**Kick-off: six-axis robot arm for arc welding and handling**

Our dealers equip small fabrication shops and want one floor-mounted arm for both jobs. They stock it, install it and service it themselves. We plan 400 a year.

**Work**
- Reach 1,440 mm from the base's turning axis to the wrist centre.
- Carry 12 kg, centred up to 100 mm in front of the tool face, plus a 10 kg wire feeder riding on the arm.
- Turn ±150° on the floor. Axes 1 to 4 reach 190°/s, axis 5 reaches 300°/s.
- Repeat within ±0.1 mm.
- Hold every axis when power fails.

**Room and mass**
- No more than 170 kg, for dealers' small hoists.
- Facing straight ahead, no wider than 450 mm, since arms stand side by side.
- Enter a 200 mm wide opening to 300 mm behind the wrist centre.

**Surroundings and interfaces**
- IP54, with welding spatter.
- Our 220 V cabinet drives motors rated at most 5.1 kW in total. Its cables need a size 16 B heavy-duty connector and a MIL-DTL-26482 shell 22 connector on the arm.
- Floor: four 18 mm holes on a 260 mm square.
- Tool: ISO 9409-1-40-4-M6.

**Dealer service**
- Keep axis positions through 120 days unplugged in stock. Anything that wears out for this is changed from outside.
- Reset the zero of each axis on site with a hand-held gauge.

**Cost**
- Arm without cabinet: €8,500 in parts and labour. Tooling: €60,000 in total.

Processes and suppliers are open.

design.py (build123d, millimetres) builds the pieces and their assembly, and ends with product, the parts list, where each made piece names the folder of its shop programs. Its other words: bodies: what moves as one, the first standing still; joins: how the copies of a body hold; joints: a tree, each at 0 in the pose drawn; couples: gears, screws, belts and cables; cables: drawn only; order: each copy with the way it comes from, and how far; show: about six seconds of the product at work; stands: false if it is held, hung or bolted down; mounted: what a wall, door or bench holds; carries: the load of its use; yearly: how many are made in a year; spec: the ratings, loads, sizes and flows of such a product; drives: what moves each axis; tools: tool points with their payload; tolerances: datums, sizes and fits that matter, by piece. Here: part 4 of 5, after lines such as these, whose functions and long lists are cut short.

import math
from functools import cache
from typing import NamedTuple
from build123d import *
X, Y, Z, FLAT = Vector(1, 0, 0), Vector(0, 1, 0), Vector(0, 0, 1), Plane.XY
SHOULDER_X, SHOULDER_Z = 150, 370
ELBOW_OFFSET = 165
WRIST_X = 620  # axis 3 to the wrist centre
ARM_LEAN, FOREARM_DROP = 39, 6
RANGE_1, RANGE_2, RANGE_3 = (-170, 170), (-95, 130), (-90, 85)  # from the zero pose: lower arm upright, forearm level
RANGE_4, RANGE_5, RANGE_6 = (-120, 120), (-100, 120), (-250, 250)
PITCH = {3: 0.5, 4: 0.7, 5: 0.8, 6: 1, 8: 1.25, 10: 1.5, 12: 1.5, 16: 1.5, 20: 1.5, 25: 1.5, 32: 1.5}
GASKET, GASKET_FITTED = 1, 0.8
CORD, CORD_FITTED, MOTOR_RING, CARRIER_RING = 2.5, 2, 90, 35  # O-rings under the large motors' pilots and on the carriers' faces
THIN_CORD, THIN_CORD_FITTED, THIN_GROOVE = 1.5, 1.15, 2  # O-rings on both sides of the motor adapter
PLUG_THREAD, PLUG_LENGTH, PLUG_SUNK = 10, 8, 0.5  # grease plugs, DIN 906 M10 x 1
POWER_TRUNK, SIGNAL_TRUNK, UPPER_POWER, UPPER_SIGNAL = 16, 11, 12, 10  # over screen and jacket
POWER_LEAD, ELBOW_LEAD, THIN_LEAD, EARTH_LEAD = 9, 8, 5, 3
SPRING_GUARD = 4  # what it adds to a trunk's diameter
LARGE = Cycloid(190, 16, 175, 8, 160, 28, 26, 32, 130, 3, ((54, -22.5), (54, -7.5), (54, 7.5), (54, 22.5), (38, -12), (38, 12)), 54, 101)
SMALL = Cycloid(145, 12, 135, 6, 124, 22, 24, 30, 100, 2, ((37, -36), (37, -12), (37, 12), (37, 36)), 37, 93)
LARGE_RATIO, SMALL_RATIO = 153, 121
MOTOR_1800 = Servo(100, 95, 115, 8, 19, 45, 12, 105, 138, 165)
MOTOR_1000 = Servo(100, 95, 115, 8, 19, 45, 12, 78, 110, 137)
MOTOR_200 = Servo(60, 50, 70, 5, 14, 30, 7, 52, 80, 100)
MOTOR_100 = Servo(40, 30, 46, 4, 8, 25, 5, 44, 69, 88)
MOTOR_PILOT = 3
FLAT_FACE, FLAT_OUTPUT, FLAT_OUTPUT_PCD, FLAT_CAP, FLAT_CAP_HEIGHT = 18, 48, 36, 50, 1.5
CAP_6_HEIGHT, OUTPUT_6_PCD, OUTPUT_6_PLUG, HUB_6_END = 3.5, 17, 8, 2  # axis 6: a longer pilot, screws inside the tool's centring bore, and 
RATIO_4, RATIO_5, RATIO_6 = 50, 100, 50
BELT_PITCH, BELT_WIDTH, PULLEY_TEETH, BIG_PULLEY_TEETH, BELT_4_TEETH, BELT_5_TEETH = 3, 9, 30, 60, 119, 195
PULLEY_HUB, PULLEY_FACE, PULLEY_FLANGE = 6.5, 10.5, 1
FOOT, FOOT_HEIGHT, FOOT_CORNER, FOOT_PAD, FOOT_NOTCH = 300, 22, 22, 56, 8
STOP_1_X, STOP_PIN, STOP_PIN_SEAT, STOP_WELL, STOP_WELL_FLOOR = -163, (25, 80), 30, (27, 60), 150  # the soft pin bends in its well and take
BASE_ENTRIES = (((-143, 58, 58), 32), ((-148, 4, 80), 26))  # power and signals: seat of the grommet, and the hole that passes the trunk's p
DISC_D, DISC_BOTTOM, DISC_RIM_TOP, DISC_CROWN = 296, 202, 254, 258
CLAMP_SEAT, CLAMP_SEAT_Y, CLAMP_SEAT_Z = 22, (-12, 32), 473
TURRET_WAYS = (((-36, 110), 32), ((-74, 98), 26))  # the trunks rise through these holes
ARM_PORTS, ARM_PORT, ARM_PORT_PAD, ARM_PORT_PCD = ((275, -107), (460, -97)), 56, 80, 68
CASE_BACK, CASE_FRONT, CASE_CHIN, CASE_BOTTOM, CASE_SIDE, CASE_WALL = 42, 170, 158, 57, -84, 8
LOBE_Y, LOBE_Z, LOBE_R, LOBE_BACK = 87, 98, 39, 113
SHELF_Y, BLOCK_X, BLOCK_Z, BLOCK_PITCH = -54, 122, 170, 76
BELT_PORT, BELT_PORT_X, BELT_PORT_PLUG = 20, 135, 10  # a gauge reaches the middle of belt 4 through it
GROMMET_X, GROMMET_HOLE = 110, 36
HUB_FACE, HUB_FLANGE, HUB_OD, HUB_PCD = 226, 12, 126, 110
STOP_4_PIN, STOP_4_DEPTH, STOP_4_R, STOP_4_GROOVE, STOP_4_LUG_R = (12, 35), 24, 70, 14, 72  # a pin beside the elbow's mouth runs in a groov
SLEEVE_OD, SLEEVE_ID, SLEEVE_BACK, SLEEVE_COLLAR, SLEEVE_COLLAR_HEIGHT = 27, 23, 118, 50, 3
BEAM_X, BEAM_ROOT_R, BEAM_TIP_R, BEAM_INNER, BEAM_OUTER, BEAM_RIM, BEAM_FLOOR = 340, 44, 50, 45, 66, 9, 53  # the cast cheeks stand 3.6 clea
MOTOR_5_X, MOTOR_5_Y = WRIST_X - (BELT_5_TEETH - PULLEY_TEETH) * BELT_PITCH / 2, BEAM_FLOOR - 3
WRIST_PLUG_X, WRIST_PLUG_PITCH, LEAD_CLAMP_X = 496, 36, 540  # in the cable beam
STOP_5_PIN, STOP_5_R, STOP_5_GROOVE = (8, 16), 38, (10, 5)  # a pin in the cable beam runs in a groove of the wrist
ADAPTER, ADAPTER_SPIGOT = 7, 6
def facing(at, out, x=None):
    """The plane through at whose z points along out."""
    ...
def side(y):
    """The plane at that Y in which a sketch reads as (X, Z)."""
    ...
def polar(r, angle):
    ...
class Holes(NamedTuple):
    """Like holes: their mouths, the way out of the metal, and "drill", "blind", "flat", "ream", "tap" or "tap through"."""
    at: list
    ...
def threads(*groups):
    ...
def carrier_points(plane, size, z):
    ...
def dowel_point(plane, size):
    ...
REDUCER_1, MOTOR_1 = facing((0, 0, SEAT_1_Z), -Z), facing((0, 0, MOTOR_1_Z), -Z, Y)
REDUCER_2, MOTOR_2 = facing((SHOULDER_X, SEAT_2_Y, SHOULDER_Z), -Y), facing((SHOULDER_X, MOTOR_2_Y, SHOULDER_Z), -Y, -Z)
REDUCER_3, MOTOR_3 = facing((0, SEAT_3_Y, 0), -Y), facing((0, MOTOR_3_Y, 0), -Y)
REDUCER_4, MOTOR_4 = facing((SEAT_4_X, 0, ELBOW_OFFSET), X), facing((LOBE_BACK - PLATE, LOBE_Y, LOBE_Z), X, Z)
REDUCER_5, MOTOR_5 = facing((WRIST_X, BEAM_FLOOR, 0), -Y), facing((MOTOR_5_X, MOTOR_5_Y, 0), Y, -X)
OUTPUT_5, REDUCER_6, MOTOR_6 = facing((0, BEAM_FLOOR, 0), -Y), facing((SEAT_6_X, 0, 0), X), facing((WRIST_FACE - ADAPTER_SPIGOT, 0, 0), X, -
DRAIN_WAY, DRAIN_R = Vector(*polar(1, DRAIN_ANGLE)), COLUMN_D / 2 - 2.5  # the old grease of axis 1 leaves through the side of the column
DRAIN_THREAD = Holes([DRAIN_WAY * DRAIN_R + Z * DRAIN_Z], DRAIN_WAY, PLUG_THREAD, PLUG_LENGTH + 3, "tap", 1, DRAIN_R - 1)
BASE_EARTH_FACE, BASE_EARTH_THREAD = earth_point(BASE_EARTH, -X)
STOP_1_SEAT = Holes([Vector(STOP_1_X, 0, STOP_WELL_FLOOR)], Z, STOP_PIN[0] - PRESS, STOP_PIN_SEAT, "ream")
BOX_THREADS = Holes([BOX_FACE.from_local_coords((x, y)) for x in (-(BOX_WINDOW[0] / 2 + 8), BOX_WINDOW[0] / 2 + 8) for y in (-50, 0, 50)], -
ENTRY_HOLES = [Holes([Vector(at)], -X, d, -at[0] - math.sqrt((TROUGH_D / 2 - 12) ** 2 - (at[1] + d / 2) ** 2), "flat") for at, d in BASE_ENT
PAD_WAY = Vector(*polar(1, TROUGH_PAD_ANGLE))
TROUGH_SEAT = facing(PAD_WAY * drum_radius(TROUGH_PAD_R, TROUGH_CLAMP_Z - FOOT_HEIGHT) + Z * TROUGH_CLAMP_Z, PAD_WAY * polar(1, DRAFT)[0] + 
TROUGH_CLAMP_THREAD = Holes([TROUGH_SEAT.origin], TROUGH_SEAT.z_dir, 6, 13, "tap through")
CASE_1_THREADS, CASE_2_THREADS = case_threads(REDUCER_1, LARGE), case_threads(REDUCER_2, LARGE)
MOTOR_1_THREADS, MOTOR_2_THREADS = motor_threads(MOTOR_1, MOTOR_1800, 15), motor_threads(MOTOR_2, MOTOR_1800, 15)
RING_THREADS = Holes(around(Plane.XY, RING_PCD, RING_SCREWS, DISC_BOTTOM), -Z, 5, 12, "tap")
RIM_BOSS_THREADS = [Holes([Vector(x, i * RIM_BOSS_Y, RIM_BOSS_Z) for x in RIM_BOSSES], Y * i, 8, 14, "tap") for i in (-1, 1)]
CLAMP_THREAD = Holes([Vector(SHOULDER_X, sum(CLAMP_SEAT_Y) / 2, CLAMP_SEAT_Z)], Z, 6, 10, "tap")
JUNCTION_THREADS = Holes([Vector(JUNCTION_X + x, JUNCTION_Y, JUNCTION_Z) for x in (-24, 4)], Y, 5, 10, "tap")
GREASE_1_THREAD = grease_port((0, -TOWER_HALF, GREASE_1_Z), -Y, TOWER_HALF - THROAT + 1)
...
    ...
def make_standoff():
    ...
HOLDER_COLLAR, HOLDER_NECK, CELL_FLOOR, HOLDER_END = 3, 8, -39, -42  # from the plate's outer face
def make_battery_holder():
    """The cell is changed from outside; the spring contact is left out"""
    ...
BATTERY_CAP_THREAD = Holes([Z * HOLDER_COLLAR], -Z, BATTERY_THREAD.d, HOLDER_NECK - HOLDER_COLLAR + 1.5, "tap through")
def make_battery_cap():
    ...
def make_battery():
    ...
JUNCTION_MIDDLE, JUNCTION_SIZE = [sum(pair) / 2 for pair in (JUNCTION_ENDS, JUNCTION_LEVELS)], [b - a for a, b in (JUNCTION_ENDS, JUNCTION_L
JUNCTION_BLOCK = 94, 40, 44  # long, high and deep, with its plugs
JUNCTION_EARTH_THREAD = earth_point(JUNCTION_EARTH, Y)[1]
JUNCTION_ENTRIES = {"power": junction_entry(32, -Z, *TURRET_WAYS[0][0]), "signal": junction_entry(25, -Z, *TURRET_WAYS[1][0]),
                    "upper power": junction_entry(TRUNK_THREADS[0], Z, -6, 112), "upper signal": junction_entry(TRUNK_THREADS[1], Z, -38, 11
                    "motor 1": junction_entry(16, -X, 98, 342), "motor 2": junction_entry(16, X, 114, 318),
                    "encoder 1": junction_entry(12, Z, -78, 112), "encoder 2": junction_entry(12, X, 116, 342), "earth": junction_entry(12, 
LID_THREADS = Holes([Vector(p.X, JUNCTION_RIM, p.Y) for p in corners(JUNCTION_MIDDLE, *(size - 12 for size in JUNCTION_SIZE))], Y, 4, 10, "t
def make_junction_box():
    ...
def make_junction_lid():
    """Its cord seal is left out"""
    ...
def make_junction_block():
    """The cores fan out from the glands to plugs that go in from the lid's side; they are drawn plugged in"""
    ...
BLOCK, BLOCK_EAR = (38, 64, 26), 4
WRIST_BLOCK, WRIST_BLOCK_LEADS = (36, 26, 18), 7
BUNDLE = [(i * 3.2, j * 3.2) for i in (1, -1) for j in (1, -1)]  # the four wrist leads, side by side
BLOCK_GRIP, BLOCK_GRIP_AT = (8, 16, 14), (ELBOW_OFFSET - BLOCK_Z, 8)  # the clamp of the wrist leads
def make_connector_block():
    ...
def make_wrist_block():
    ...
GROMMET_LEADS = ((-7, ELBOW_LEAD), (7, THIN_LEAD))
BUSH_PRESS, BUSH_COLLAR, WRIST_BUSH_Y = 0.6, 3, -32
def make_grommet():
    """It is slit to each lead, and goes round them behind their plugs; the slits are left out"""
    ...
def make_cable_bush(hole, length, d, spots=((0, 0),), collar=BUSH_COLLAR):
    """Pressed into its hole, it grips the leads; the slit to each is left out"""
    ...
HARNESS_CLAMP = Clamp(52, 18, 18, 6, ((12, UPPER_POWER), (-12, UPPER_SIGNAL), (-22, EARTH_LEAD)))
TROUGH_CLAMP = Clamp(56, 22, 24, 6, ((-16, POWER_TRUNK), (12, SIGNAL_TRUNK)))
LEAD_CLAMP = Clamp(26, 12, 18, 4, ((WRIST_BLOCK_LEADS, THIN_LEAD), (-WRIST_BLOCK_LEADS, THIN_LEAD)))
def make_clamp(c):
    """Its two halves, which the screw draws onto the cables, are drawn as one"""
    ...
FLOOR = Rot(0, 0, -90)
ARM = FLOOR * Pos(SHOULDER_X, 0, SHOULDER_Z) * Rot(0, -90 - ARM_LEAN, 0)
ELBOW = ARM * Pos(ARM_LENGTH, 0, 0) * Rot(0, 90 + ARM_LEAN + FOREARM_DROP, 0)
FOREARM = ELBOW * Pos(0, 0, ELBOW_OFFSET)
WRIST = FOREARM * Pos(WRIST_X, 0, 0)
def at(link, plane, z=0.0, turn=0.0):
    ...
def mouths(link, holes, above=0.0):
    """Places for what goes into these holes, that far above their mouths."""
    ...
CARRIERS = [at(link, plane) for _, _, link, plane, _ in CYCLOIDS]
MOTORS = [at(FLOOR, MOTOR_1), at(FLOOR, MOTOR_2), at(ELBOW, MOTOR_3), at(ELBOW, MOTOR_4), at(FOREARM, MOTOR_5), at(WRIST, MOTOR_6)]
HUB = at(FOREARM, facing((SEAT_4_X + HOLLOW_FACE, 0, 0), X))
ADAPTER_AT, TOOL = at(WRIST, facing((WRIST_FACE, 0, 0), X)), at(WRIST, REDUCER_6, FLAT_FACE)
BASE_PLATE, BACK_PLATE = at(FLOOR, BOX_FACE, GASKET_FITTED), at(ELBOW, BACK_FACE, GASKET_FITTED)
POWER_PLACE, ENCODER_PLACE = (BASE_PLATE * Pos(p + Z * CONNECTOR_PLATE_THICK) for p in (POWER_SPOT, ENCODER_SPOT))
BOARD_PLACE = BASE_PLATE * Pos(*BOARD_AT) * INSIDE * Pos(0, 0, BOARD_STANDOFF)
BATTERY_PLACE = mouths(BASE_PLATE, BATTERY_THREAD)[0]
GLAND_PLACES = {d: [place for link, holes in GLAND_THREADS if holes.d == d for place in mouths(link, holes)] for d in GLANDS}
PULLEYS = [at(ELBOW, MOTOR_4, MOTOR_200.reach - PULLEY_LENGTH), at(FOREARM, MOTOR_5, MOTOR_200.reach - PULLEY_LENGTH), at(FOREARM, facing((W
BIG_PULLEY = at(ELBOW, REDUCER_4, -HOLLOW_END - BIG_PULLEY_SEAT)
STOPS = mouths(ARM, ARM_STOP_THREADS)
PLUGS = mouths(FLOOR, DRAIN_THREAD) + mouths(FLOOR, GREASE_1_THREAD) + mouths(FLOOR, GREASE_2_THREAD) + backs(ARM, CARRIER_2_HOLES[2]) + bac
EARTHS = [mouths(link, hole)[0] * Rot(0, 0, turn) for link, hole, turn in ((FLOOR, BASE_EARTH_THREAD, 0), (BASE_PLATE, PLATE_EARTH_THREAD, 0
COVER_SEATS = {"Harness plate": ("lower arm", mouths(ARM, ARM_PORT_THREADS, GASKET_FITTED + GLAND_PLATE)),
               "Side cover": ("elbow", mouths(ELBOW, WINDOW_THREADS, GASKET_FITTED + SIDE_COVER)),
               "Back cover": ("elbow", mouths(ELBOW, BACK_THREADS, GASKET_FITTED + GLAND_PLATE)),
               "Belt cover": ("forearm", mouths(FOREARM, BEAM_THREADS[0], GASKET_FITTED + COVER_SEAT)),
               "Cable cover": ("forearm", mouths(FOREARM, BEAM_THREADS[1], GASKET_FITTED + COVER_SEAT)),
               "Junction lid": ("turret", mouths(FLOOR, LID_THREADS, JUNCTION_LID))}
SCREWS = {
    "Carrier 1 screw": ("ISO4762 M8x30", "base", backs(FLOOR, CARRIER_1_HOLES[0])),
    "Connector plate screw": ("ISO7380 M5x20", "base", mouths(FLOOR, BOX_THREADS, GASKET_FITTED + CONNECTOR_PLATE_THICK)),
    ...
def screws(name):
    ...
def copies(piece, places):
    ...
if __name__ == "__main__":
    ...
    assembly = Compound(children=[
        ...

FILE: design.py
        PULLEYS[0] * make_pulley(1),  # Open pulley-1
        *copies(make_pulley(2), PULLEYS[1:]),  # Pulley
        BIG_PULLEY * make_big_pulley(),  # Big pulley-1
        at(ELBOW, MOTOR_4, BELT_LEVEL, math.degrees(math.atan2(BELT_4_WAY.Y, BELT_4_WAY.X))) * make_belt(BIG_PULLEY_TEETH, math.hypot(LOBE_Y, ELBOW_OFFSET - LOBE_Z)),  # Belt 4-1
        at(FOREARM, MOTOR_5, BELT_LEVEL, 180) * make_belt(PULLEY_TEETH, WRIST_X - MOTOR_5_X),  # Belt 5-1
        *copies(make_diamond_pin(), [place * Pos(dowel_point(FLAT, size) - Z * DIAMOND_LENGTH) * Rot(0, 0, 180 / size.cranks) for place, size in zip(CARRIERS, (LARGE, LARGE, SMALL))]),  # Carrier dowel
        mouths(HUB, HUB_DOWEL_HOLE, -6.5)[0] * make_dowel(6, 12),  # Hub dowel-1
        mouths(TOOL, TOOL_CLOCK_HOLE, -OUTPUT_6_DOWEL[1] / 2)[0] * make_dowel(*OUTPUT_6_DOWEL),  # Tool dowel-1
        mouths(FLOOR, STOP_1_SEAT, -STOP_PIN_SEAT)[0] * make_dowel(*STOP_PIN),  # Stop 1 pin-1
        mouths(ELBOW, STOP_4_SEAT, -STOP_4_DEPTH)[0] * make_dowel(*STOP_4_PIN),  # Stop 4 pin-1
        mouths(FOREARM, STOP_5_HOLE, -STOP_5_PIN[1])[0] * make_dowel(*STOP_5_PIN),  # Stop 5 pin-1
        *copies(make_taper_plug(PLUG_THREAD, PLUG_LENGTH), [place * Pos(0, 0, -PLUG_SUNK) for place in PLUGS]),  # Grease plug

        mouths(ELBOW, BELT_PORT_THREAD, -PLUG_SUNK)[0] * make_taper_plug(BELT_PORT, BELT_PORT_PLUG),  # Belt port plug-1
        TOOL * Pos(0, 0, PLUG_LENGTH + PLUG_SUNK - FLAT_WEB) * make_taper_plug(OUTPUT_6_PLUG, PLUG_LENGTH),  # Output 6 plug-1
        *copies(make_o_ring(MOTOR_RING, CORD), [place * Pos(0, 0, MOTOR_PILOT + CORD_FITTED / 2) for place in MOTORS[:3]]),  # Motor O-ring
        *copies(make_o_ring(CARRIER_RING, CORD), [place * Pos(0, 0, size.face + CORD_FITTED / 2) for place, size in zip(CARRIERS, (LARGE, LARGE, SMALL))]),  # Carrier O-ring
        MOTORS[5] * Pos(0, 0, THIN_CORD_FITTED / 2) * make_o_ring(MOTOR_100.pilot, THIN_CORD),  # Motor 6 O-ring-1
        ADAPTER_AT * Pos(0, 0, ADAPTER - THIN_CORD_FITTED / 2) * make_o_ring(FLAT_CAP, THIN_CORD),  # Reducer 6 O-ring-1
        *copies(make_earth_washer(), EARTHS),  # Earth washer
        *copies(make_earth_washer(), [place for _, seats in COVER_SEATS.values() for place in seats]),  # Cover washer
        *copies(make_earth_terminal(), [place * Pos(0, 0, EARTH_WASHER) for place in EARTHS]),  # Earth terminal
        *copies(make_stop_bush(), STOPS),  # Stop bush
        *copies(make_gland(32), GLAND_PLACES[32]),  # Gland M32
        *copies(make_gland(25), GLAND_PLACES[25]),  # Gland M25
        *copies(make_gland(20), GLAND_PLACES[20]),  # Gland M20
        *copies(make_gland(16), GLAND_PLACES[16]),  # Gland M16
        *copies(make_gland(12), GLAND_PLACES[12]),  # Gland M12
        POWER_PLACE * make_power_seal(),  # Power connector seal-1
        POWER_PLACE * Pos(0, 0, GASKET_FITTED) * make_power_connector(),  # Power connector-1
        ENCODER_PLACE * make_connector_seal(),  # Connector seal-1
        ENCODER_PLACE * Pos(0, 0, GASKET_FITTED) * make_connector(),  # Encoder connector-1
        mouths(BACK_PLATE, USER_THREAD)[0] * make_user_socket(),  # User socket-1
        *copies(make_standoff(), [BOARD_PLACE * Pos(p - Z * BOARD_STANDOFF) for p in corners((0, 0), *BOARD_PITCH)]),  # Standoff
        BATTERY_PLACE * make_battery_holder(),  # Battery holder-1
        BATTERY_PLACE * make_battery(),  # Battery-1
        BATTERY_PLACE * make_battery_cap(),  # Battery cap-1
        FLOOR * make_junction_box(),  # Junction box-1
        FLOOR * make_junction_block(),  # Junction block-1
        FLOOR * make_junction_lid(),  # Junction lid-1
        at(FLOOR, TROUGH_SEAT) * make_clamp(TROUGH_CLAMP),  # Trough clamp-1
        mouths(FLOOR, CLAMP_THREAD)[0] * Rot(0, 0, 90) * make_clamp(HARNESS_CLAMP),  # Harness clamp-1
        mouths(FOREARM, LEAD_CLAMP_THREAD)[0] * Rot(0, 0, 90) * make_clamp(LEAD_CLAMP),  # Lead clamp-1
        mouths(FLOOR, ENTRY_HOLES[0])[0] * make_cable_bush(ENTRY_HOLES[0].d, 12, POWER_TRUNK),  # Power bush-1
        mouths(FLOOR, ENTRY_HOLES[1])[0] * make_cable_bush(ENTRY_HOLES[1].d, 10, SIGNAL_TRUNK),  # Signal bush-1
        HUB * Pos(0, 0, HUB_SLEEVE_SEAT + SLEEVE_COLLAR_HEIGHT) * make_cable_bush(SLEEVE_ID, 16, THIN_LEAD, BUNDLE),  # Sleeve bush-1
        at(WRIST, side(WRIST_BUSH_Y)) * make_cable_bush(WRIST_SHOULDER, 5, THIN_LEAD, [(MOTOR_6.from_local_coords(p).X, 0) for p in socket_points(MOTOR_100)], 0),  # Wrist bush-1
        at(ELBOW, GROMMET) * make_grommet(),  # Grommet-1
        at(ELBOW, facing((BLOCK_X, SHELF_Y, BLOCK_Z), -Y)) * make_connector_block(),  # Connector block-1
        at(FOREARM, facing((WRIST_PLUG_X, -BEAM_FLOOR, 0), -Y)) * make_wrist_block(),  # Wrist block-1
        *screws("Carrier 1 screw"),  # Carrier 1 screw
        *screws("Connector plate screw"),  # Connector plate screw
        *screws("Connector screw"),  # Connector screw
        *screws("Power connector screw"),  # Power connector screw
        *screws("Base earth screw"),  # Base earth screw
        *screws("Plate earth screw"),  # Plate earth screw
        *screws("Board screw"),  # Board screw
        *screws("Trough clamp screw"),  # Trough clamp screw
        *screws("Case 1 screw"),  # Case 1 screw
        *screws("Case 2 screw"),  # Case 2 screw
        *screws("Motor 1 screw"),  # Motor 1 screw
        *screws("Motor 2 screw"),  # Motor 2 screw
        *screws("Gear 1 screw"),  # Gear 1 screw
        *screws("Gear 2 screw"),  # Gear 2 screw
        *screws("Gear 3 screw"),  # Gear 3 screw
        *screws("Guard ring screw"),  # Guard ring screw
        *screws("Junction box screw"),  # Junction box screw
        *screws("Junction earth screw"),  # Junction earth screw
        *screws("Junction lid screw"),  # Junction lid screw
        *screws("Harness clamp screw"),  # Harness clamp screw
        *screws("Carrier 2 screw"),  # Carrier 2 screw
        *screws("Carrier 3 screw"),  # Carrier 3 screw
        *screws("Arm stop screw"),  # Arm stop screw
        *screws("Arm earth screw"),  # Arm earth screw
        *screws("Harness plate screw"),  # Harness plate screw
        *screws("Case 3 screw"),  # Case 3 screw
        *screws("Motor 3 screw"),  # Motor 3 screw
        *screws("Case 4 screw"),  # Case 4 screw
        *screws("Motor 4 screw"),  # Motor 4 screw
        *screws("Motor 4 plate screw"),  # Motor 4 plate screw
        *screws("Connector block screw"),  # Connector block screw
        *screws("Side cover screw"),  # Side cover screw
        *screws("Back cover screw"),  # Back cover screw
        *screws("Big pulley screw"),  # Big pulley screw
        *screws("Motor 4 set screw"),  # Motor 4 set screw
        *screws("Motor 5 set screw"),  # Motor 5 set screw
        *screws("Reducer 5 set screw"),  # Reducer 5 set screw
        *screws("Hub screw"),  # Hub screw
        *screws("Forearm screw"),  # Forearm screw
        *screws("Case 5 screw"),  # Case 5 screw
        *screws("Trunnion screw"),  # Trunnion screw
        *screws("Motor 5 screw"),  # Motor 5 screw
        *screws("Motor 5 plate screw"),  # Motor 5 plate screw
        *screws("Belt cover screw"),  # Belt cover screw
        *screws("Cable cover screw"),  # Cable cover screw
        *screws("Wrist block screw"),  # Wrist block screw
        *screws("Lead clamp screw"),  # Lead clamp screw
        *screws("Output 5 screw"),  # Output 5 screw
        *screws("Motor 6 screw"),  # Motor 6 screw
        *screws("Case 6 screw"),  # Case 6 screw
        *screws("Generator 6 screw"),  # Generator 6 screw
        *screws("Tool flange screw"),  # Tool flange screw
    ])


# ---------------------------------------------------------------- The product
def point(link, p):
    return [round(v, 3) for v in (link * Pos(Vector(p))).position]


def way(link, v):
    return [round(c, 5) for c in ((link * Pos(Vector(v))).position - link.position).normalized()]


def names(piece, *numbers):
    return [f"{piece}-{n}" for n in numbers or range(1, len(SCREWS[piece][2]) + 1)]


def made(folder, material, finish, *tapped_holes):
    return {"folder": folder, "material": material, "finish": finish, **({"threads": threads(*tapped_holes)} if tapped_holes else {})}


def bought(name, material, finish, grams, *tapped_holes, **more):
    return {"bought": name, "material": material, "finish": finish, "grams": grams, **({"threads": threads(*tapped_holes)} if tapped_holes else {}), **more}


def stud(d, pitch, length):
    return {"male": True, "d": d, "pitch": pitch, "from": [0, 0, 0], "to": [0, 0, -length]}


def motor_pieces(prefix, name, m, stator, brake, encoder, rotor):
    tied = m.frame == 100
    return {f"{prefix} stator": bought(name, "aluminium, electrical steel and copper", "black paint", stator), f"{prefix} brake": bought(name, "steel", "black paint", brake, *[tie_holes(m)] * tied),
            f"{prefix} encoder": bought(name, "aluminium", "black paint", encoder), f"{prefix} rotor": bought(name, "steel", "bright steel", rotor, *centre_thread(m)),
            **({f"{prefix} tie screw": bought(name, "steel", "zinc steel", 2, threads=[stud(4, PITCH[4], 12)])} if tied else {})}


def bearing_pieces(prefix, name, inner, balls, outer):
    return {f"{prefix} inner ring": bought(name, "bearing steel", "ground steel", inner), f"{prefix} balls": bought(name, "steel balls in a brass cage", "brass", balls),
            f"{prefix} outer ring": bought(name, "bearing steel", "ground steel", outer)}


def cycloid_pieces(prefix, name, s, case, bearing, carrier, lobed, crank, gear):
    return {f"{prefix} case": bought(name, "alloy steel", "blackened steel", case), f"{prefix} O-ring": bought(name, "rubber NBR", "black rubber", 4),
            f"{prefix} seal": bought(name, "rubber FKM", "black rubber", 20), f"{prefix} bearing": bought(name, "bearing steel", "bright steel", bearing),
            f"{prefix} carrier": bought(name, "alloy steel", "bright steel", carrier, Holes(carrier_points(FLAT, s, s.face), Z, 8, 16, "tap through")),
            f"{prefix} disc": bought(name, "bearing steel", "bright steel", lobed), f"{prefix} crank": bought(name, "case-hardened steel", "bright steel", crank),
            f"{prefix} input gear": bought(name, "case-hardened steel", "bright steel", gear)}


def wave_pieces(prefix, name, housing, output, generator, output_threads, *input_threads):
    return {f"{prefix} housing": bought(name, "alloy steel", "blackened steel", housing), f"{prefix} flexspline": bought(name, "alloy steel", "bright steel", output, *output_threads),
            f"{prefix} wave generator": bought(name, "alloy steel", "bright steel", generator, *input_threads)}


def motor_case(prefix, n):
    ties = names(f"{prefix} tie screw", *range(4 * n - 3, 4 * n + 1)) if f"{prefix} tie screw" in PIECES else []
    return [f"{prefix} {part}-{n}" for part in ("stator", "brake", "encoder")] + ties


def motor(prefix, n):
    return motor_case(prefix, n) + [f"{prefix} rotor-{n}"]


def cycloid_case(prefix, n):
    return [f"{prefix} {part}-{n}" for part in ("case", "O-ring", "seal")] + names(f"{prefix} bearing", 2 * n - 1, 2 * n)


def cycloid_carrier(prefix, n, size):
    return [f"{prefix} carrier-{n}"] + names(f"{prefix} disc", 2 * n - 1, 2 * n) + names(f"{prefix} crank", *range((n - 1) * size.cranks + 1, n * size.cranks + 1))


def cycloid(prefix, n, size):
    return cycloid_case(prefix, n) + cycloid_carrier(prefix, n, size) + [f"{prefix} input gear-{n}"]


def wave_unit(n):
    return [f"Reducer {n} {part}-1" for part in ("housing", "flexspline", "wave generator")]


def bearing(prefix):
    return [f"{prefix} {part}-1" for part in ("inner ring", "balls", "outer ring")]


def washers(cover):
    seats = [name for name, (_, places) in COVER_SEATS.items() for _ in places]
    return [f"Cover washer-{n}" for n, name in enumerate(seats, 1) if name == cover]


def hinge(name, on_body, moves, link, p, axis, *limits):
    return {"name": name, "type": "hinge", "on": on_body, "moves": moves, "at": point(link, p), "axis": way(link, axis), **({"range": list(limits)} if limits else {})}


def put(what, link=None, out=None, travel=0):
    return {"put": what if isinstance(what, list) else [what], **({"from": way(link, out), "travel": travel} if link else {})}


def drive_in(name):
    size, _, places = SCREWS[name]
    return put(names(name), places[0], Z, int(size.split("x")[1]) + 4)


def screw_down(cover):
    """Each washer is captive on its screw."""
    return {**drive_in(f"{cover} screw"), "put": washers(cover)}, drive_in(f"{cover} screw")


GREY, BLACK, DARK, TEAL = "#b9bcc4 paint", "#202226 paint", "#55585e paint", "#3fc1c9 paint"
# The foundry delivers the iron castings stress-relieved and those of A356 treated to T6
IRON, CAST_ALUMINIUM, BAR, SHEET_ALUMINIUM, RUBBER = "ductile iron", "aluminium A356", "aluminium 6061-T6", "aluminium 5052-H32", "rubber NBR"
PIECES = {
    "Base": made("base", IRON, BLACK, DRAIN_THREAD, BOX_THREADS, BASE_EARTH_THREAD, TROUGH_CLAMP_THREAD),
    "Turret": made("turret", IRON, GREY, CASE_1_THREADS, CASE_2_THREADS, MOTOR_1_THREADS, MOTOR_2_THREADS, RING_THREADS, *RIM_BOSS_THREADS, CLAMP_THREAD, JUNCTION_THREADS, GREASE_1_THREAD, GREASE_2_THREAD),
    "Guard ring": made("guard_ring", "aluminium 6063-T6", TEAL),
    "Lower arm": made("lower_arm", IRON, GREY, CARRIER_2_HOLES[2], CARRIER_3_HOLES[2], ARM_STOP_THREADS, ARM_PORT_THREADS, *CLAMP_THREADS, SPARE_THREAD, ARM_EARTH_THREAD),
    "Elbow housing": made("elbow_housing", CAST_ALUMINIUM, GREY, CASE_3_THREADS, MOTOR_3_THREADS, CASE_4_THREADS, WINDOW_THREADS, BACK_THREADS, MOTOR_4_PLATE_THREADS, BLOCK_THREADS, FEEDER_THREADS, GREASE_3_THREAD, BELT_PORT_THREAD),
    "Forearm hub": made("forearm_hub", BAR, "black anodised aluminium", HUB_THREADS),
    "Cable sleeve": made("cable_sleeve", "acetal (POM)", "black plastic"),
    "Forearm": made("forearm", CAST_ALUMINIUM, GREY, *BEAM_THREADS, *PIVOT_THREADS, MOTOR_5_PLATE_THREADS, WRIST_PLUG_THREADS, LEAD_CLAMP_THREAD, HOSE_THREADS),
    "Forearm cover": made("forearm_cover", CAST_ALUMINIUM, GREY),
    "Forearm gasket": made("forearm_gasket", RUBBER, "black rubber"),
    "Wrist housing": made("wrist_housing", CAST_ALUMINIUM, GREY, CASE_6_THREADS),
    "Trunnion": made("trunnion", "steel C45", "blackened steel"),
    "Motor adapter": made("motor_adapter", BAR, "aluminium", ADAPTER_THREADS),
    "Tool flange": made("tool_flange", "steel C45", "nickel", TOOL_THREADS),
    "Motor 4 plate": made("motor_4_plate", "mild steel S235", "zinc steel", MOTOR_PLATE_THREADS),
    "Motor 5 plate": made("motor_5_plate", "mild steel S235", "zinc steel", MOTOR_PLATE_THREADS),
    "Connector plate": made("connector_plate", SHEET_ALUMINIUM, BLACK, *CONNECTOR_PLATE_THREADS),
    "Connector gasket": made("connector_gasket", RUBBER, "black rubber"),
    "Backup board": made("backup_board", "FR4", "green plastic"),
    "Harness plate": made("harness_plate", SHEET_ALUMINIUM, GREY, *PORT_GLAND_THREADS),
    "Harness gasket": made("harness_gasket", RUBBER, "black rubber"),
    "Side cover": made("side_cover", SHEET_ALUMINIUM, DARK),
    "Side gasket": made("side_gasket", RUBBER, "black rubber"),
    "Back cover": made("back_cover", SHEET_ALUMINIUM, GREY, *BACK_COVER_THREADS),
    "Back gasket": made("back_gasket", RUBBER, "black rubber"),
    **motor_pieces("Large motor", "AC servo motor, 100 frame, 220 V 1800 W, 5.7 N m, 6000 rpm, with 24 V brake, oil seal and absolute encoder", MOTOR_1800, 3900, 1100, 200, 1300),
    **motor_pieces("Elbow motor", "AC servo motor, 100 frame, 220 V 1000 W, 3.2 N m, 5000 rpm, with 24 V brake, oil seal and absolute encoder", MOTOR_1000, 2400, 1000, 200, 900),
    **motor_pieces("Small motor", "AC servo motor, 60 frame, 220 V 200 W, 0.64 N m, 6000 rpm, with 24 V brake and absolute encoder", MOTOR_200, 620, 330, 60, 210),
    **motor_pieces("Wrist motor", "AC servo motor, 40 frame, 220 V 100 W, 0.32 N m, 6000 rpm, with 24 V brake, oil seal, absolute encoder and flying leads", MOTOR_100, 310, 170, 40, 90),
    **cycloid_pieces("Large reducer", f"cycloidal reducer, size 80, {LARGE_RATIO} to 1, 784 N m, with main bearings and input gear", LARGE, 3100, 270, 3200, 720, 310, 210),
    **cycloid_pieces("Elbow reducer", f"cycloidal reducer, size 25, {SMALL_RATIO} to 1, 245 N m, with main bearings and input gear", SMALL, 1500, 125, 1750, 400, 160, 190),
    **wave_pieces("Reducer 4", "strain wave reducer, hollow unit 25, 50 to 1, 39 N m, bore 29, with crossed roller bearing", 1300, 450, 250, [HOLLOW_OUTPUT_THREADS], HOLLOW_INPUT_THREADS),
    **wave_pieces("Reducer 5", f"strain wave reducer, flat high-torque unit 20 with input shaft, {RATIO_5} to 1, 31 N m, with crossed roller bearing", 360, 130, 130, [OUTPUT_5_THREADS]),
    **wave_pieces("Reducer 6", "strain wave reducer, flat unit 20, 50 to 1, 17 N m, with crossed roller bearing", 380, 130, 110, OUTPUT_6_THREADS),
    **bearing_pieces("Mouth bearing", "thin section bearing 90 x 115 x 13, radial, 19 kN, sealed both sides", 105, 50, 125),
    **bearing_pieces("Wrist bearing", "thin section bearing 40 x 52 x 7, radial, 3.4 kN, sealed both sides", 13.3, 3.5, 15.1),
    **{name: bought(f"timing pulley HTD 3M, 30 teeth, 9 mm belt, bore 14, keyway, {flanges}", "aluminium 6061", "aluminium", grams, Holes([Vector(14, 0, PULLEY_HUB / 2)], X, 4, 14 - SET_SCREW_X - 0.3, "tap through"))
       for name, flanges, grams in (("Pulley", "two flanges", 22), ("Open pulley", "one flange", 20))},
    "Big pulley": bought("timing pulley HTD 3M, 60 teeth, 9 mm belt, bore 29, for a hollow unit 25", "aluminium 6061", "aluminium", 65),
    "Belt 4": bought(f"timing belt round-tooth 3 mm, 9 wide, endless, {BELT_4_TEETH * BELT_PITCH} long, {BELT_4_TEETH} teeth", "rubber", "black rubber", 7, flexible=True),
    "Belt 5": bought(f"timing belt round-tooth 3 mm, 9 wide, endless, {BELT_5_TEETH * BELT_PITCH} long, {BELT_5_TEETH} teeth", "rubber", "black rubber", 12, flexible=True),
    "Carrier dowel": bought("hardened and ground dowel pin, 8 m6 x 20, with a diamond head of 7.95", "bearing steel", "ground steel", 6.4),
    "Hub dowel": {"bought": "ISO2338 6x12"},
    "Tool dowel": {"bought": "ISO2338 4x10"},
    "Stop 1 pin": {"bought": "ISO2338 25x80"},
    "Stop 4 pin": {"bought": "ISO2338 12x35"},
    "Stop 5 pin": bought("hardened and ground dowel pin, ISO 8734, 8 m6 x 16", "bearing steel", "ground steel", 6.2),
    **{name: bought(f"taper plug DIN906 M{d}x{pitch}, steel, coated with sealant", "mild steel S235", "zinc steel", grams, threads=[stud(d, pitch, length)])
       for name, d, pitch, length, grams in (("Grease plug", PLUG_THREAD, 1, PLUG_LENGTH, 3.9), ("Belt port plug", BELT_PORT, 1.5, BELT_PORT_PLUG, 20), ("Output 6 plug", OUTPUT_6_PLUG, 1, PLUG_LENGTH, 2.5))},
    "Motor O-ring": {"bought": f"ORING {MOTOR_RING}x{CORD}", "material": RUBBER},
    "Carrier O-ring": {"bought": f"ORING {CARRIER_RING}x{CORD}", "material": RUBBER},
    "Motor 6 O-ring": {"bought": f"ORING {MOTOR_100.pilot}x{THIN_CORD}", "material": RUBBER},
    "Reducer 6 O-ring": {"bought": f"ORING {FLAT_CAP}x{THIN_CORD}", "material": RUBBER},
    "Earth washer": bought("serrated lock washer DIN6798 A 4.3", "spring steel", "zinc steel", 0.2),
    "Cover washer": bought("serrated lock washer DIN6798 A 4.3, captive on its screw", "spring steel", "zinc steel", 0.2),
    "Earth terminal": bought("insulated ring terminal for M4, crimped on 1.5 to 2.5 mm2", "copper, tinned", "tin", 0.8),
    "Stop bush": bought("stop bush 24 x 22, polyurethane on a steel core", "steel", "#9a9ca0 plastic", 30),  # core and tyre are drawn as one
    **{f"Gland M{d}": bought(f"split cable gland M{d} x 1.5, cable {GLANDS[d][3]} to {GLANDS[d][4]} mm, IP66", "PA6", "black plastic", grams, threads=[stud(d, 1.5, GLANDS[d][0])]) for d, grams in ((32, 30), (25, 17), (20, 11))},
    **{f"Gland M{d}": bought(f"brass cable gland M{d} x 1.5, cable {GLANDS[d][3]} to {GLANDS[d][4]} mm, IP68", "brass", "nickel", grams, threads=[stud(d, 1.5, GLANDS[d][0])]) for d, grams in ((16, 26), (12, 15))},
    "Power connector": bought("heavy-duty panel connector, size 16 B, 400 V, 9 pins of 40 A, 24 of 10 A and earth, motors and brakes", "aluminium", "#8a8d92 paint", 210),
    "Power connector seal": bought("flange gasket for a panel connector of size 16 B, 1 thick", RUBBER, "black rubber", 2),
    "Encoder connector": bought("bayonet panel connector MIL-DTL-26482, shell 22, 55 pins of 7.5 A, encoders and tool signals", "aluminium", "nickel", 55),
    "Connector seal": bought("flange gasket for a panel connector of shell 22, 1 thick", RUBBER, "black rubber", 1),
    "User socket": bought("panel socket M12, 8 poles, 30 V 2 A, IP67, tool signals", "brass", "nickel", 20, threads=[stud(USER_THREAD.d, 1.5, USER_SOCKET_BACK)]),
    "Standoff": bought("hexagon standoff M3 x 8, male-female, brass", "brass", "brass", 1.5, threads=[stud(3, 0.5, 4), *threads(Holes([Z * BOARD_STANDOFF], Z, 3, 6, "tap through"))]),
    "Battery holder": bought("panel battery holder for one AA cell, M20 x 1.5, IP65, with leads", "PA6", "black plastic", 9,
                             threads=[stud(BATTERY_THREAD.d, 1.5, CONNECTOR_PLATE_THICK), {**stud(BATTERY_THREAD.d, 1.5, 0), "from": [0, 0, HOLDER_COLLAR], "to": [0, 0, HOLDER_NECK]}]),
    "Battery cap": bought("screw cap with contact for a panel battery holder, M20 x 1.5", "PA6", "black plastic", 4, BATTERY_CAP_THREAD),
    "Battery": bought("lithium primary cell ER14505, 3.6 V 2400 mAh", "steel", "#5b3f99 plastic", 18),
    "Junction box": bought("die-cast enclosure 120 x 80 x 58, IP65, tapped for glands and an earth screw", "aluminium", BLACK, 310, *JUNCTION_ENTRIES.values(), LID_THREADS, JUNCTION_EARTH_THREAD),
    "Junction lid": bought("sealed lid for a die-cast enclosure 120 x 80", "aluminium", BLACK, 115),
    "Junction block": bought("harness connector block for six motors, each with a keyed power plug, 400 V 25 A, and a screened encoder plug", "PA6", "white plastic", 130),
    "Connector block": bought("harness connector block for four motors, each with a keyed power plug, 400 V 25 A, and a screened encoder plug, with cable clamp", "PA6", "white plastic", 70),
    "Wrist block": bought("harness connector block for one motor, with a keyed power plug, 250 V 5 A, and a screened encoder plug", "PA6", "white plastic", 18),
    "Grommet": bought("slit cable entry grommet for a 36 mm hole, two leads, IP65", "rubber EPDM", "black rubber", 16),
    **{name: bought(f"slit cable grommet for a {hole} mm hole, {leads}", "rubber EPDM", "black rubber", grams) for name, hole, leads, grams in (
        ("Power bush", ENTRY_HOLES[0].d, f"one cable of {POWER_TRUNK} mm", 12), ("Signal bush", ENTRY_HOLES[1].d, f"one cable of {SIGNAL_TRUNK} mm", 8),
        ("Sleeve bush", SLEEVE_ID, f"four leads of {THIN_LEAD} mm", 8), ("Wrist bush", WRIST_SHOULDER, f"two leads of {THIN_LEAD} mm", 10))},
    **{name: bought(f"block clamp for cables of {', '.join(str(d) for _, d in c.cables)} mm", "PA6", "black plastic", grams)
       for name, c, grams in (("Trough clamp", TROUGH_CLAMP, 24), ("Harness clamp", HARNESS_CLAMP, 14), ("Lead clamp", LEAD_CLAMP, 5))},
    **{name: {"bought": size, "finish": "zinc steel"} for name, (size, _, _) in SCREWS.items()},
}

BODIES = {
    "base": ["Base-1"],
    "turret": ["Turret-1", "Guard ring-1", "Junction box-1", "Junction block-1", "Junction lid-1", "Earth washer-4", "Earth terminal-4", "Harness clamp-1", *names("Grease plug", 2, 3), *names("Motor O-ring", 1, 2),
               "Gland M32-1", *names("Gland M25", 1, 2), "Gland M20-1", *names("Gland M16", 1, 2), *names("Gland M12", 1, 2, 3),
               *motor_case("Large motor", 1), *motor_case("Large motor", 2), *cycloid_case("Large reducer", 1), *cycloid_case("Large reducer", 2)],
    "lower arm": ["Lower arm-1", *cycloid_carrier("Large reducer", 2, LARGE), *cycloid_carrier("Elbow reducer", 1, SMALL), *names("Carrier dowel", 2, 3), *names("Grease plug", 4, 5),
                  *names("Carrier O-ring", 2, 3), "Earth washer-3", "Earth terminal-3",
                  *names("Stop bush", 1, 2, 3), *names("Harness plate", 1, 2), *names("Harness gasket", 1, 2), *names("Gland M25", 3, 4), *names("Gland M20", 2, 3)],
    "elbow": ["Elbow housing-1", *motor_case("Elbow motor", 1), *cycloid_case("Elbow reducer", 1), *motor_case("Small motor", 1), "Motor 4 plate-1", "Belt 4-1", "Reducer 4 housing-1", "Mouth bearing outer ring-1",
              "Side cover-1", "Side gasket-1", "Back cover-1", "Back gasket-1", "Connector block-1", "Grommet-1", "Grease plug-6", "Belt port plug-1", "Stop 4 pin-1", "Motor O-ring-3",
              "Gland M25-5", "Gland M20-4", *names("Gland M12", 4, 5), "User socket-1"],
    "forearm": ["Forearm-1", "Forearm hub-1", "Hub dowel-1", "Cable sleeve-1", "Sleeve bush-1", "Reducer 4 flexspline-1", *bearing("Mouth bearing")[:2], *motor_case("Small motor", 2), "Motor 5 plate-1", "Belt 5-1",
                "Reducer 5 housing-1", "Trunnion-1", "Stop 5 pin-1", *bearing("Wrist bearing")[:2], "Wrist block-1", "Lead clamp-1", *names("Forearm cover", 1, 2), *names("Forearm gasket", 1, 2)],
    "wrist": ["Wrist housing-1", "Reducer 5 flexspline-1", "Wrist bearing outer ring-1", "Wrist bush-1", "Motor adapter-1", "Motor 6 O-ring-1", "Reducer 6 O-ring-1", *motor_case("Wrist motor", 1), "Reducer 6 housing-1"],
    "flange": ["Tool flange-1", "Tool dowel-1", "Reducer 6 flexspline-1", "Output 6 plug-1"],
    "rotor 1": ["Large motor rotor-1", "Large reducer input gear-1"],
    "rotor 2": ["Large motor rotor-2", "Large reducer input gear-2"],
    "rotor 3": ["Elbow motor rotor-1", "Elbow reducer input gear-1"],
    "rotor 4": ["Small motor rotor-1", "Open pulley-1"],
    "generator 4": ["Reducer 4 wave generator-1", "Big pulley-1"],
    "rotor 5": ["Small motor rotor-2", "Pulley-1"],
    "generator 5": ["Reducer 5 wave generator-1", "Pulley-2"],
    "rotor 6": ["Wrist motor rotor-1", "Reducer 6 wave generator-1"],
}
for screw_name, (_, body_name, _) in SCREWS.items():
    BODIES[body_name] += names(screw_name)
for cover_name, (body_name, _) in COVER_SEATS.items():
    BODIES[body_name] += washers(cover_name)

ELBOW_BEND = ARM_LEAN + FOREARM_DROP  # below square to the lower arm
JOINTS = [
    hinge("axis 1", "base", "turret", FLOOR, REDUCER_1.origin, Z, *RANGE_1),
    hinge("axis 2", "turret", "lower arm", FLOOR, REDUCER_2.origin, Y, *(end + ARM_LEAN for end in RANGE_2)),
    hinge("axis 3", "lower arm", "elbow", ELBOW, REDUCER_3.origin, Y, *(end - ELBOW_BEND for end in RANGE_3)),
    hinge("axis 4", "elbow", "forearm", ELBOW, REDUCER_4.origin, X, *RANGE_4),
    hinge("axis 5", "forearm", "wrist", WRIST, (0, 0, 0), Y, *RANGE_5),
    hinge("axis 6", "wrist", "flange", WRIST, REDUCER_6.origin, X, *RANGE_6),
    hinge("motor 1", "turret", "rotor 1", FLOOR, MOTOR_1.origin, Z),
    hinge("motor 2", "turret", "rotor 2", FLOOR, MOTOR_2.origin, Y),
    hinge("motor 3", "elbow", "rotor 3", ELBOW, MOTOR_3.origin, Y),
    hinge("input 4", "elbow", "generator 4", ELBOW, REDUCER_4.origin, X),
    hinge("motor 4", "elbow", "rotor 4", ELBOW, MOTOR_4.origin, X),
    hinge("input 5", "forearm", "generator 5", FOREARM, REDUCER_5.origin, Y),
    hinge("motor 5", "forearm", "rotor 5", FOREARM, MOTOR_5.origin, Y),
    hinge("motor 6", "wrist", "rotor 6", WRIST, MOTOR_6.origin, X),
]

COUPLES = [
    {"follows": "motor 1", "drive": "axis 1", "ratio": -LARGE_RATIO, "between": ["Large reducer input gear-1", "Large reducer crank-1"], "unit": True},
    {"follows": "motor 2", "drive": "axis 2", "ratio": LARGE_RATIO, "between": ["Large reducer input gear-2", "Large reducer crank-4"], "unit": True},
    {"follows": "motor 3", "drive": "axis 3", "ratio": -SMALL_RATIO, "between": ["Elbow reducer input gear-1", "Elbow reducer crank-1"], "unit": True},
    {"follows": "input 4", "drive": "axis 4", "ratio": -RATIO_4, "between": ["Reducer 4 wave generator-1", "Reducer 4 flexspline-1"], "unit": True},
    {"follows": "motor 4", "drive": "input 4", "between": ["Open pulley-1", "Big pulley-1"], "belt": "Belt 4-1"},
    {"follows": "input 5", "drive": "axis 5", "ratio": -RATIO_5, "between": ["Reducer 5 wave generator-1", "Reducer 5 flexspline-1"], "unit": True},
    {"follows": "motor 5", "drive": "input 5", "between": ["Pulley-1", "Pulley-2"], "belt": "Belt 5-1"},
    {"follows": "motor 6", "drive": "axis 6", "ratio": -RATIO_6, "between": ["Reducer 6 wave generator-1", "Reducer 6 flexspline-1"], "unit": True},
]

# Rated and peak torque: the motor's through its gearing at 80 % (cycloidal) or 70 % (strain wave), or the reducer's own limit or the drive's current limit if that is lower.
# Stretched level, with the feeder and with 12 kg centred 100 mm off the flange (the most that the wrist is rated for), axis 2 holds 560 N m and axis 5 25 N m.
DRIVES = [{"joint": f"axis {n}", "by": [f"{prefix} stator-{k}", f"{prefix} rotor-{k}"], "rated": rated, "peak": peak, "speed": speed, "brake": True}
          for n, prefix, k, rated, peak, speed in ((1, "Large motor", 1, 690, 1500, 214), (2, "Large motor", 2, 690, 1500, 214), (3, "Elbow motor", 1, 245, 610, 211),
                                                   (4, "Small motor", 1, 39, 98, 211), (5, "Small motor", 2, 31, 70, 352), (6, "Wrist motor", 1, 11, 33, 630))]

# The harness comes finished and tested. Its plugs pass the ports and the glands' threads one by one; then the split glands and slit bushes close round it.
ORDER = [
    put("Base-1"),
    put("Carrier dowel-1", FLOOR, Z, 15), put("Carrier O-ring-1", FLOOR, Z, 10), put("Grease plug-1", FLOOR, DRAIN_WAY, 12), put("Stop 1 pin-1", FLOOR, Z, 60),
    put("Earth washer-1", FLOOR, -X, 60), put("Earth terminal-1", FLOOR, -X, 60), drive_in("Base earth screw"),
    {"group": "turret", "steps": [
        put("Turret-1"),
        put(cycloid("Large reducer", 1, LARGE), FLOOR, -Z, 130), drive_in("Case 1 screw"),
        put("Motor O-ring-1", FLOOR, Z, 50), put(motor("Large motor", 1), FLOOR, Z, 220), drive_in("Motor 1 screw"), drive_in("Gear 1 screw"),
        put("Guard ring-1", FLOOR, -Z, 40), drive_in("Guard ring screw")]},
    put("@turret", FLOOR, Z, 40), drive_in("Carrier 1 screw"),
    put(cycloid("Large reducer", 2, LARGE), FLOOR, -Y, 200), drive_in("Case 2 screw"),
    put("Motor O-ring-2", FLOOR, Y, 10), put(motor("Large motor", 2), FLOOR, Y, 120), drive_in("Motor 2 screw"), drive_in("Gear 2 screw"),
    put("Grease plug-2", FLOOR, -Y, 12), put("Grease plug-3", FLOOR, Y, 12),
    {"group": "lower arm", "steps": [
        put("Lower arm-1"), put(names("Carrier dowel", 2, 3), ARM, Y, 20), put(names("Carrier O-ring", 2, 3), ARM, Y, 10), put(names("Grease plug", 4, 5), ARM, -Y, 80),
        put(names("Stop bush", 1, 2, 3), ARM, Y, 10), drive_in("Arm stop screw")]},
    put("@lower arm", ARM, -Y, 100), drive_in("Carrier 2 screw"),
    {"group": "drive 4 input", "steps": [put(wave_unit(4)), put("Big pulley-1", ELBOW, -X, 20), drive_in("Big pulley screw")]},
    {"group": "motor 4", "steps": [put(motor("Small motor", 1)), put("Motor 4 plate-1", ELBOW, X, 40), drive_in("Motor 4 screw"), put("Open pulley-1", ELBOW, X, 25), drive_in("Motor 4 set screw")]},
    {"group": "elbow", "steps": [
        put("Elbow housing-1"), put("Stop 4 pin-1", ELBOW, X, 40),
        {"put": ["Grommet-1"], "path": [[18 * c for c in way(ELBOW, Z)], [120 * c for c in way(ELBOW, -Y)]]},
        put(cycloid("Elbow reducer", 1, SMALL), ELBOW, -Y, 130), drive_in("Case 3 screw"),
        put("Motor O-ring-3", ELBOW, Y, 10), put(motor("Elbow motor", 1), ELBOW, Y, 140), drive_in("Motor 3 screw"), drive_in("Gear 3 screw"), put("Grease plug-6", ELBOW, -X, 12),
        put("@drive 4 input", ELBOW, X, 100), drive_in("Case 4 screw"),
        {"put": ["Belt 4-1"], "in_place": "threaded"}, put("@motor 4", ELBOW, -X, 120), drive_in("Motor 4 plate screw"), put("Belt port plug-1", ELBOW, LOBE_FLANK, 15),
        put("Connector block-1", ELBOW, -Y, 40), drive_in("Connector block screw")]},
    put("@elbow", ELBOW, Y, 60), drive_in("Carrier 3 screw"),
    put(bearing("Mouth bearing"), FOREARM, X, 20), put("Forearm hub-1", FOREARM, X, 40), drive_in("Hub screw"), put("Hub dowel-1", FOREARM, X, 10),
    put("Cable sleeve-1", FOREARM, X, 120), put("Sleeve bush-1", FOREARM, X, 30),
    {"group": "drive 5 input", "steps": [put(wave_unit(5)), put("Pulley-2", FOREARM, Y, 25), drive_in("Reducer 5 set screw")]},
    {"group": "motor 5", "steps": [put(motor("Small motor", 2)), put("Motor 5 plate-1", FOREARM, Y, 40), drive_in("Motor 5 screw"), put("Pulley-1", FOREARM, Y, 25), drive_in("Motor 5 set screw")]},
    {"group": "motor 6", "steps": [put(motor("Wrist motor", 1)), put("Motor 6 O-ring-1", WRIST, X, 35), put("Motor adapter-1", WRIST, X, 35), drive_in("Motor 6 screw"), put("Reducer 6 O-ring-1", WRIST, X, 20)]},
    {"group": "tool flange", "steps": [put("Tool flange-1"), put("Tool dowel-1", WRIST, -X, 12)]},
    {"group": "forearm", "steps": [
        put("Forearm-1"), put("Wrist housing-1", FOREARM, X, 110),
        put("@drive 5 input", FOREARM, Y, 45), drive_in("Case 5 screw"), drive_in("Output 5 screw"),
        put("@motor 6", WRIST, X, 100), put(wave_unit(6), WRIST, X, 30), drive_in("Case 6 screw"), drive_in("Generator 6 screw"), put("Output 6 plug-1", WRIST, X, 12),
        put("Wrist bush-1", FOREARM, -Y, 50), put(bearing("Wrist bearing"), FOREARM, -Y, 40), put("Stop 5 pin-1", FOREARM, -Y, 35), put("Trunnion-1", FOREARM, -Y, 40), drive_in("Trunnion screw"),
        put("Wrist block-1", FOREARM, -Y, 20), drive_in("Wrist block screw"), put("Lead clamp-1", FOREARM, -Y, 20), drive_in("Lead clamp screw"),
        put("@motor 5", FOREARM, Y, 130), {"put": ["Belt 5-1"], "in_place": "threaded"}, drive_in("Motor 5 plate screw"),
        put("@tool flange", WRIST, X, 15), drive_in("Tool flange screw")]},
    put("@forearm", FOREARM, X, 30),
    *({"put": names("Forearm screw", *numbers), "path": [[26 * c for c in way(FOREARM, X)], [60 * c for c in way(FOREARM, out)]]} for numbers, out in (((1, 2, 3, 4), Z), ((5, 6, 7, 8), -Z))),
    put(["Power bush-1", "Signal bush-1"], FLOOR, -X, 80),
    {"group": "connector plate", "steps": [
        put("Connector plate-1"), put(["Power connector seal-1", "Connector seal-1"], FLOOR, -X, 10), put(["Power connector-1", "Encoder connector-1"], FLOOR, -X, 20), drive_in("Power connector screw"), drive_in("Connector screw"),
        put("Earth washer-2", FLOOR, X, 10), put("Earth terminal-2", FLOOR, X, 10), drive_in("Plate earth screw"),
        put(names("Standoff", 1, 2, 3, 4), FLOOR, X, 10), put("Backup board-1", FLOOR, X, 10), drive_in("Board screw"), put("Battery holder-1", FLOOR, -X, 50)]},
    put("Connector gasket-1", FLOOR, -X, 10), put("@connector plate", FLOOR, -X, 40), drive_in("Connector plate screw"),
    {"put": ["Trough clamp-1"], "path": [way(FLOOR, PAD_WAY), [0, 0, 15], [80 * c for c in way(FLOOR, PAD_WAY)]]}, drive_in("Trough clamp screw"),
    {"group": "junction box", "steps": [
        put("Junction box-1"), put("Earth washer-4", FLOOR, Y, 55), put("Earth terminal-4", FLOOR, Y, 55), drive_in("Junction earth screw"),
        put(["Gland M32-1", "Gland M25-1"], FLOOR, -Z, 12), put(["Gland M25-2", "Gland M20-1", "Gland M12-1"], FLOOR, Z, 12),
        put("Gland M16-1", FLOOR, -X, 12), put(["Gland M16-2", *names("Gland M12", 2, 3)], FLOOR, X, 12)]},
    put("@junction box", FLOOR, Y, 80), put("Junction block-1", FLOOR, Y, 70), drive_in("Junction box screw"), put("Harness clamp-1", FLOOR, Z, 10), drive_in("Harness clamp screw"),
    put("Earth washer-3", ARM, Y, 20), put("Earth terminal-3", ARM, Y, 20), drive_in("Arm earth screw"),
    put(names("Harness gasket", 1, 2), ARM, Y, 30), put(names("Harness plate", 1, 2), ARM, Y, 30), *screw_down("Harness plate"), put(names("Gland M25", 3, 4) + names("Gland M20", 2, 3), ARM, Y, 15),
    put("Back gasket-1", ELBOW, -X, 30), put("Back cover-1", ELBOW, -X, 30), *screw_down("Back cover"), put(["Gland M25-5", "Gland M20-4", *names("Gland M12", 4, 5), "User socket-1"], ELBOW, -X, 20),
    put("Side gasket-1", ELBOW, -Y, 20), put("Side cover-1", ELBOW, -Y, 20), *screw_down("Side cover"),
    put("Forearm gasket-1", FOREARM, Y, 30), put("Forearm cover-1", FOREARM, Y, 30), *screw_down("Belt cover"),
    put("Forearm gasket-2", FOREARM, -Y, 30), put("Forearm cover-2", FOREARM, -Y, 30), *screw_down("Cable cover"),
    put("Junction lid-1", FLOOR, Y, 10), *screw_down("Junction lid"), put("Battery-1", FLOOR, -X, 55), put("Battery cap-1", FLOOR, -X, 12),
]

LINKS = {"base": FLOOR, "turret": FLOOR, "lower arm": ARM, "elbow": ELBOW, "forearm": FOREARM, "wrist": WRIST}
ORANGE, JACKET, EARTH_WIRE = "#e8743b plastic", "black rubber", "green-yellow plastic"


def run(body, *stations):
    """Stations of a cable on one body, each a point and a heading in that link."""
    return [[body, point(LINKS[body], p), way(LINKS[body], heading)] for p, heading in stations]


def cable(d, finish, *runs):
    return {"d": d, "finish": finish, "through": [station for r in runs for station in r]}


def plug(plane, m, encoder):
    """The last station of a motor's lead."""
    return plane.from_local_coords(socket_points(m)[encoder]), -plane.x_dir


def in_trough(angle, r, z, sense):
    return (*polar(r, angle), z), (*polar(1, angle + 90 * sense), 0)


def out_of_box(name):
    """From the junction block out through a gland, as far as its nose."""
    entry = JUNCTION_ENTRIES[name]
    mouth, k = entry.at[0], abs(round(entry.out.Z))
    return (mouth - entry.out * (JUNCTION_SIZE[k] - JUNCTION_BLOCK[k]) / 2, entry.out), (mouth + entry.out * GLANDS[entry.d][2], entry.out)


LOOP_BEND, LOOP_TOP, LOOP_RADII = -14, 188, ((121, 124), (101, 105))  # where the trunks turn back with axis 1 at zero; their upper level; each one's radius below and above


def rolling_loop(k):
    """From the clamp round the trough, back on itself inside the guard ring, and up to the turret. The bend rolls 85 degrees each way, and neither leg runs out."""
    (x, d), (r, wide), (way_up, _) = TROUGH_CLAMP.cables[k], LOOP_RADII[k], TURRET_WAYS[k]
    low, last, clamp = FOOT_HEIGHT + 1.5 + (d + SPRING_GUARD) / 2, math.degrees(math.atan2(way_up[1], way_up[0])), TROUGH_SEAT.from_local_coords((x, TROUGH_CLAMP.wide / 2, TROUGH_CLAMP.high / 2))
    apex = LOOP_BEND - math.degrees((LOOP_TOP - low) / 2 / r)
    return (run("base", (clamp, TROUGH_SEAT.y_dir), *(in_trough(a, r, low, -1) for a in (68 - 38 * k, LOOP_BEND)), ((*polar(r, apex), (low + LOOP_TOP) / 2), Z))
            + run("turret", *(in_trough(a, wide, LOOP_TOP, 1) for a in (LOOP_BEND, 35, last - 38)), ((*way_up, DISC_RIM_TOP), Z)))


def base_trunk(name, k):
    """From its connector through its bush to the clamp on the column, round the loop, and through the turret into the junction box."""
    ((x, y, z), _), (along, d) = BASE_ENTRIES[k], TROUGH_CLAMP.cables[k]
    clamp = TROUGH_SEAT.from_local_coords((along, -TROUGH_CLAMP.wide / 2, TROUGH_CLAMP.high / 2)), TROUGH_SEAT.y_dir
    return cable(d, JACKET, run("base", ((CONNECTOR_INSIDE, y, z), X), ((x + 10, y, z), X), *[((-102, 32, z - 1), (0.3, 1, 0))] * k, clamp), rolling_loop(k), run("turret", (out_of_box(name)[0][0], Z)))


def earth_end(n, body):
    """The last station of an earth wire, in its ring terminal."""
    end = LINKS[body].inverse() * EARTHS[n] * Pos(0, 0, EARTH_WASHER)
    return (end * Pos(TERMINAL_END)).position, end.position - (end * Pos(X)).position


SHOULDER_LOOP = 74, 62, 26  # from the clamp to the loop of axis 2, which leans toward motor 2, clear of the folded forearm, and reaches round motor 1 with the arm on its back stop


def over_shoulder(k):
    """Through the clamp on the drum, and up into the loop of axis 2."""
    y, z = sum(CLAMP_SEAT_Y) / 2 + HARNESS_CLAMP.cables[k][0], CLAMP_SEAT_Z + HARNESS_CLAMP.high / 2
    return ((SHOULDER_X - 10, y, z), X), ((SHOULDER_X + 10, y, z), X), (Vector(SHOULDER_X, y, z + 8 * k) + SHOULDER_LOOP, (0.15, 0.9, 0.45))


def arm_trunk(name, k):
    """From the junction box over the shoulder, through the lower arm and round the elbow to the connector block."""
    i, (along, d), (x0, y0), (x1, y1), (gland_y, gland_z) = 2 * k - 1, HARNESS_CLAMP.cables[k], *ARM_PORTS, TRUNK_GLANDS[k]
    y, across, r = sum(CLAMP_SEAT_Y) / 2 + along, -PORT_GLANDS[k][1], 148 - 16 * k
    loop = lambda angle, y: ((polar(r, angle)[0], y, polar(r, angle)[1]), (polar(1, angle - 90)[0], 0, polar(1, angle - 90)[1]))
    return cable(d, JACKET,
                 run("turret", *out_of_box(name), ((62 - 12 * k, 76 - 6 * k, 468 + 24 * k), (0.7, -0.7, 0.35 - 0.3 * k)), *over_shoulder(k)),
                 run("lower arm", ((156, y + 120, -150), (1, 0, 0.3)), ((260, y + 56, -54 - 14 * i), (0.3, -0.8, 0.55)), ((x0, y0 + 34, across), -Y), ((x0, y0 - 8, across), -Y), ((x0 + 46, -160, across), X), ((x1 - 46, -152, across), X),
                     ((x1, y1 - 8, across), Y), ((x1, y1 + 32, across), Y)),
                 run("elbow", loop(-90, -10 - 12 * k), loop(-130, -10 - 12 * k), loop(-170, -20 - 8 * k), ((-112 + 16 * k, -44, 108 - 18 * k), (0.45, -0.1, 1)), ((-10, gland_y, gland_z), X), ((CASE_BACK + 6, gland_y, gland_z), X),
                     ((BLOCK_X - BLOCK[0] / 2, SHELF_Y - 11, gland_z + 3 * (1 - k)), X)))


def elbow_lead(finish, k):
    """Down the strut and out of its slot to motor 3."""
    (offset, d), bottom = GROMMET_LEADS[k], BLOCK_Z - BLOCK[1] / 2
    y, end = GROMMET.origin.Y + offset, plug(MOTOR_3, MOTOR_1000, k)
    return cable(d, finish, run("elbow", ((BLOCK_X + 12 - 14 * k, SHELF_Y - 18, bottom), -Z), ((125 - 10 * k, -46, 106 + 6 * k), (-0.35 + 0.2 * k, 0.9, -0.4)), ((GROMMET_X, y, GROMMET.origin.Z + 3), -Z), ((GROMMET_X, y, CASE_BOTTOM), -Z), ((118, y, 12), (0.7, 0.1, -0.7)),
                                ((140 + 10 * k, 36 + 20 * k, -14 + 6 * k), (0.15, 1, -0.1)), ((end[0].X + 34, end[0].Y, -2), (-1, 0.15, 0.1)), end))


def motor_4_lead(finish, k):
    y, z = LEAD_GLANDS[k]
    end = plug(MOTOR_4, MOTOR_200, k)
    return cable(THIN_LEAD, finish, run("elbow", ((BLOCK_X - BLOCK[0] / 2, SHELF_Y - 21, 175 - 20 * k), -X), ((80, -50, 174 - 19 * k), Y), ((80, -14, z + 7 * (1 - k)), Y), ((CASE_BACK + 10, y, z), -X), ((14, y, z), -X),
                                        ((-16 - 6 * k, 46, z + 14 + 6 * k), (0, 1, 0.3)), ((end[0].X - 26, LOBE_Y - 3 - 3 * k, end[0].Z + 44), (1, 0.3 + 0.3 * k, 0)), (end[0] + Z * 16, -Z), end))


def wrist_lead(finish, axis, k):
    """From the clamp of the connector block, twisting with axis 4 as far as the bush in the sleeve; then to motor 5, or along the beam to the wrist block."""
    y, z = BUNDLE[2 * (axis - 5) + k]
    grip = Vector(BLOCK_X - BLOCK[0] / 2, SHELF_Y - BLOCK_GRIP_AT[1] - y, ELBOW_OFFSET + z)
    start = run("elbow", (grip, -X), (grip - X * BLOCK_GRIP[0], -X), ((64 - y, -30, ELBOW_OFFSET + z), Y), ((SLEEVE_BACK - 16, y, ELBOW_OFFSET + z), X))
    sleeve = ((HUB_FACE - 22, y, z), X), ((HUB_FACE + 20, y, z), X)
    if axis == 5:
        return cable(THIN_LEAD, finish, start, run("forearm", *sleeve, *([((300, -12, -6), (1, -0.8, 0))] if k else []), plug(MOTOR_5, MOTOR_200, k)))
    block = Vector(WRIST_PLUG_X - WRIST_BLOCK[0] / 2, -BEAM_FLOOR - LEAD_CLAMP.high / 2, LEAD_CLAMP.cables[k][0])
    return cable(THIN_LEAD, finish, start, run("forearm", *sleeve, ((298, -24, 3 * z), (1, -0.9, 0)), ((326, -56, 3 * z), (1, -0.9, 0)), ((365, -70, 2 * z), X), (block, X)))


COIL_R, COIL_Y = 30, (-78, -72)


def flying_lead(finish, k):
    """From the wrist block through its clamp and once round axis 5, which winds and unwinds the coil; then through the trunnion and the wrist's bush to motor 6."""
    y, z, end = -BEAM_FLOOR - LEAD_CLAMP.high / 2, LEAD_CLAMP.cables[k][0], plug(MOTOR_6, MOTOR_100, k)
    coil = [((WRIST_X + polar(COIL_R, a)[0], COIL_Y[k], polar(COIL_R, a)[1]), (polar(1, a - 90)[0], 0, polar(1, a - 90)[1])) for a in (90, 0, -90)]
    return cable(THIN_LEAD, finish, run("forearm", ((WRIST_PLUG_X + WRIST_BLOCK[0] / 2, y, z), X), ((LEAD_CLAMP_X + LEAD_CLAMP.wide / 2, y, z), X), *coil),
                 run("wrist", ((-COIL_R, COIL_Y[k], -1 - 5 * k), Z), ((-1 - 6 * k, COIL_Y[k] + 9 + 3 * k, 14 - 5 * k), (1, 0.5 + 0.7 * k, -0.8)), ((end[0].X, WRIST_BUSH_Y - 1, 0), Y), end))


def board_pin(connector, k):
    x, y = BOARD_PLUGS[connector]
    return (FLOOR.inverse() * BOARD_PLACE * Pos(x - k * PLUG_PITCH, y, BOARD_THICK)).position


def backup_wires(colour, k):
    """From the cell's holder to the board, and from the board to the encoder connector."""
    holder = (FLOOR.inverse() * BATTERY_PLACE * Pos(6 * k - 3, 0, HOLDER_END)).position
    into, out, connector = board_pin(0, k), board_pin(1, k), Vector(CONNECTOR_INSIDE, -6 - 2.5 * k, BASE_ENTRIES[1][0][2])
    return (cable(1.4, colour, run("base", (holder, X), (((holder + into) / 2 + X * 26), -Z), (into, -X))),
            cable(1.4, colour, run("base", (out, X), (((out + connector) / 2 + X * (20 - 3 * k)), Y), (connector, -X))))
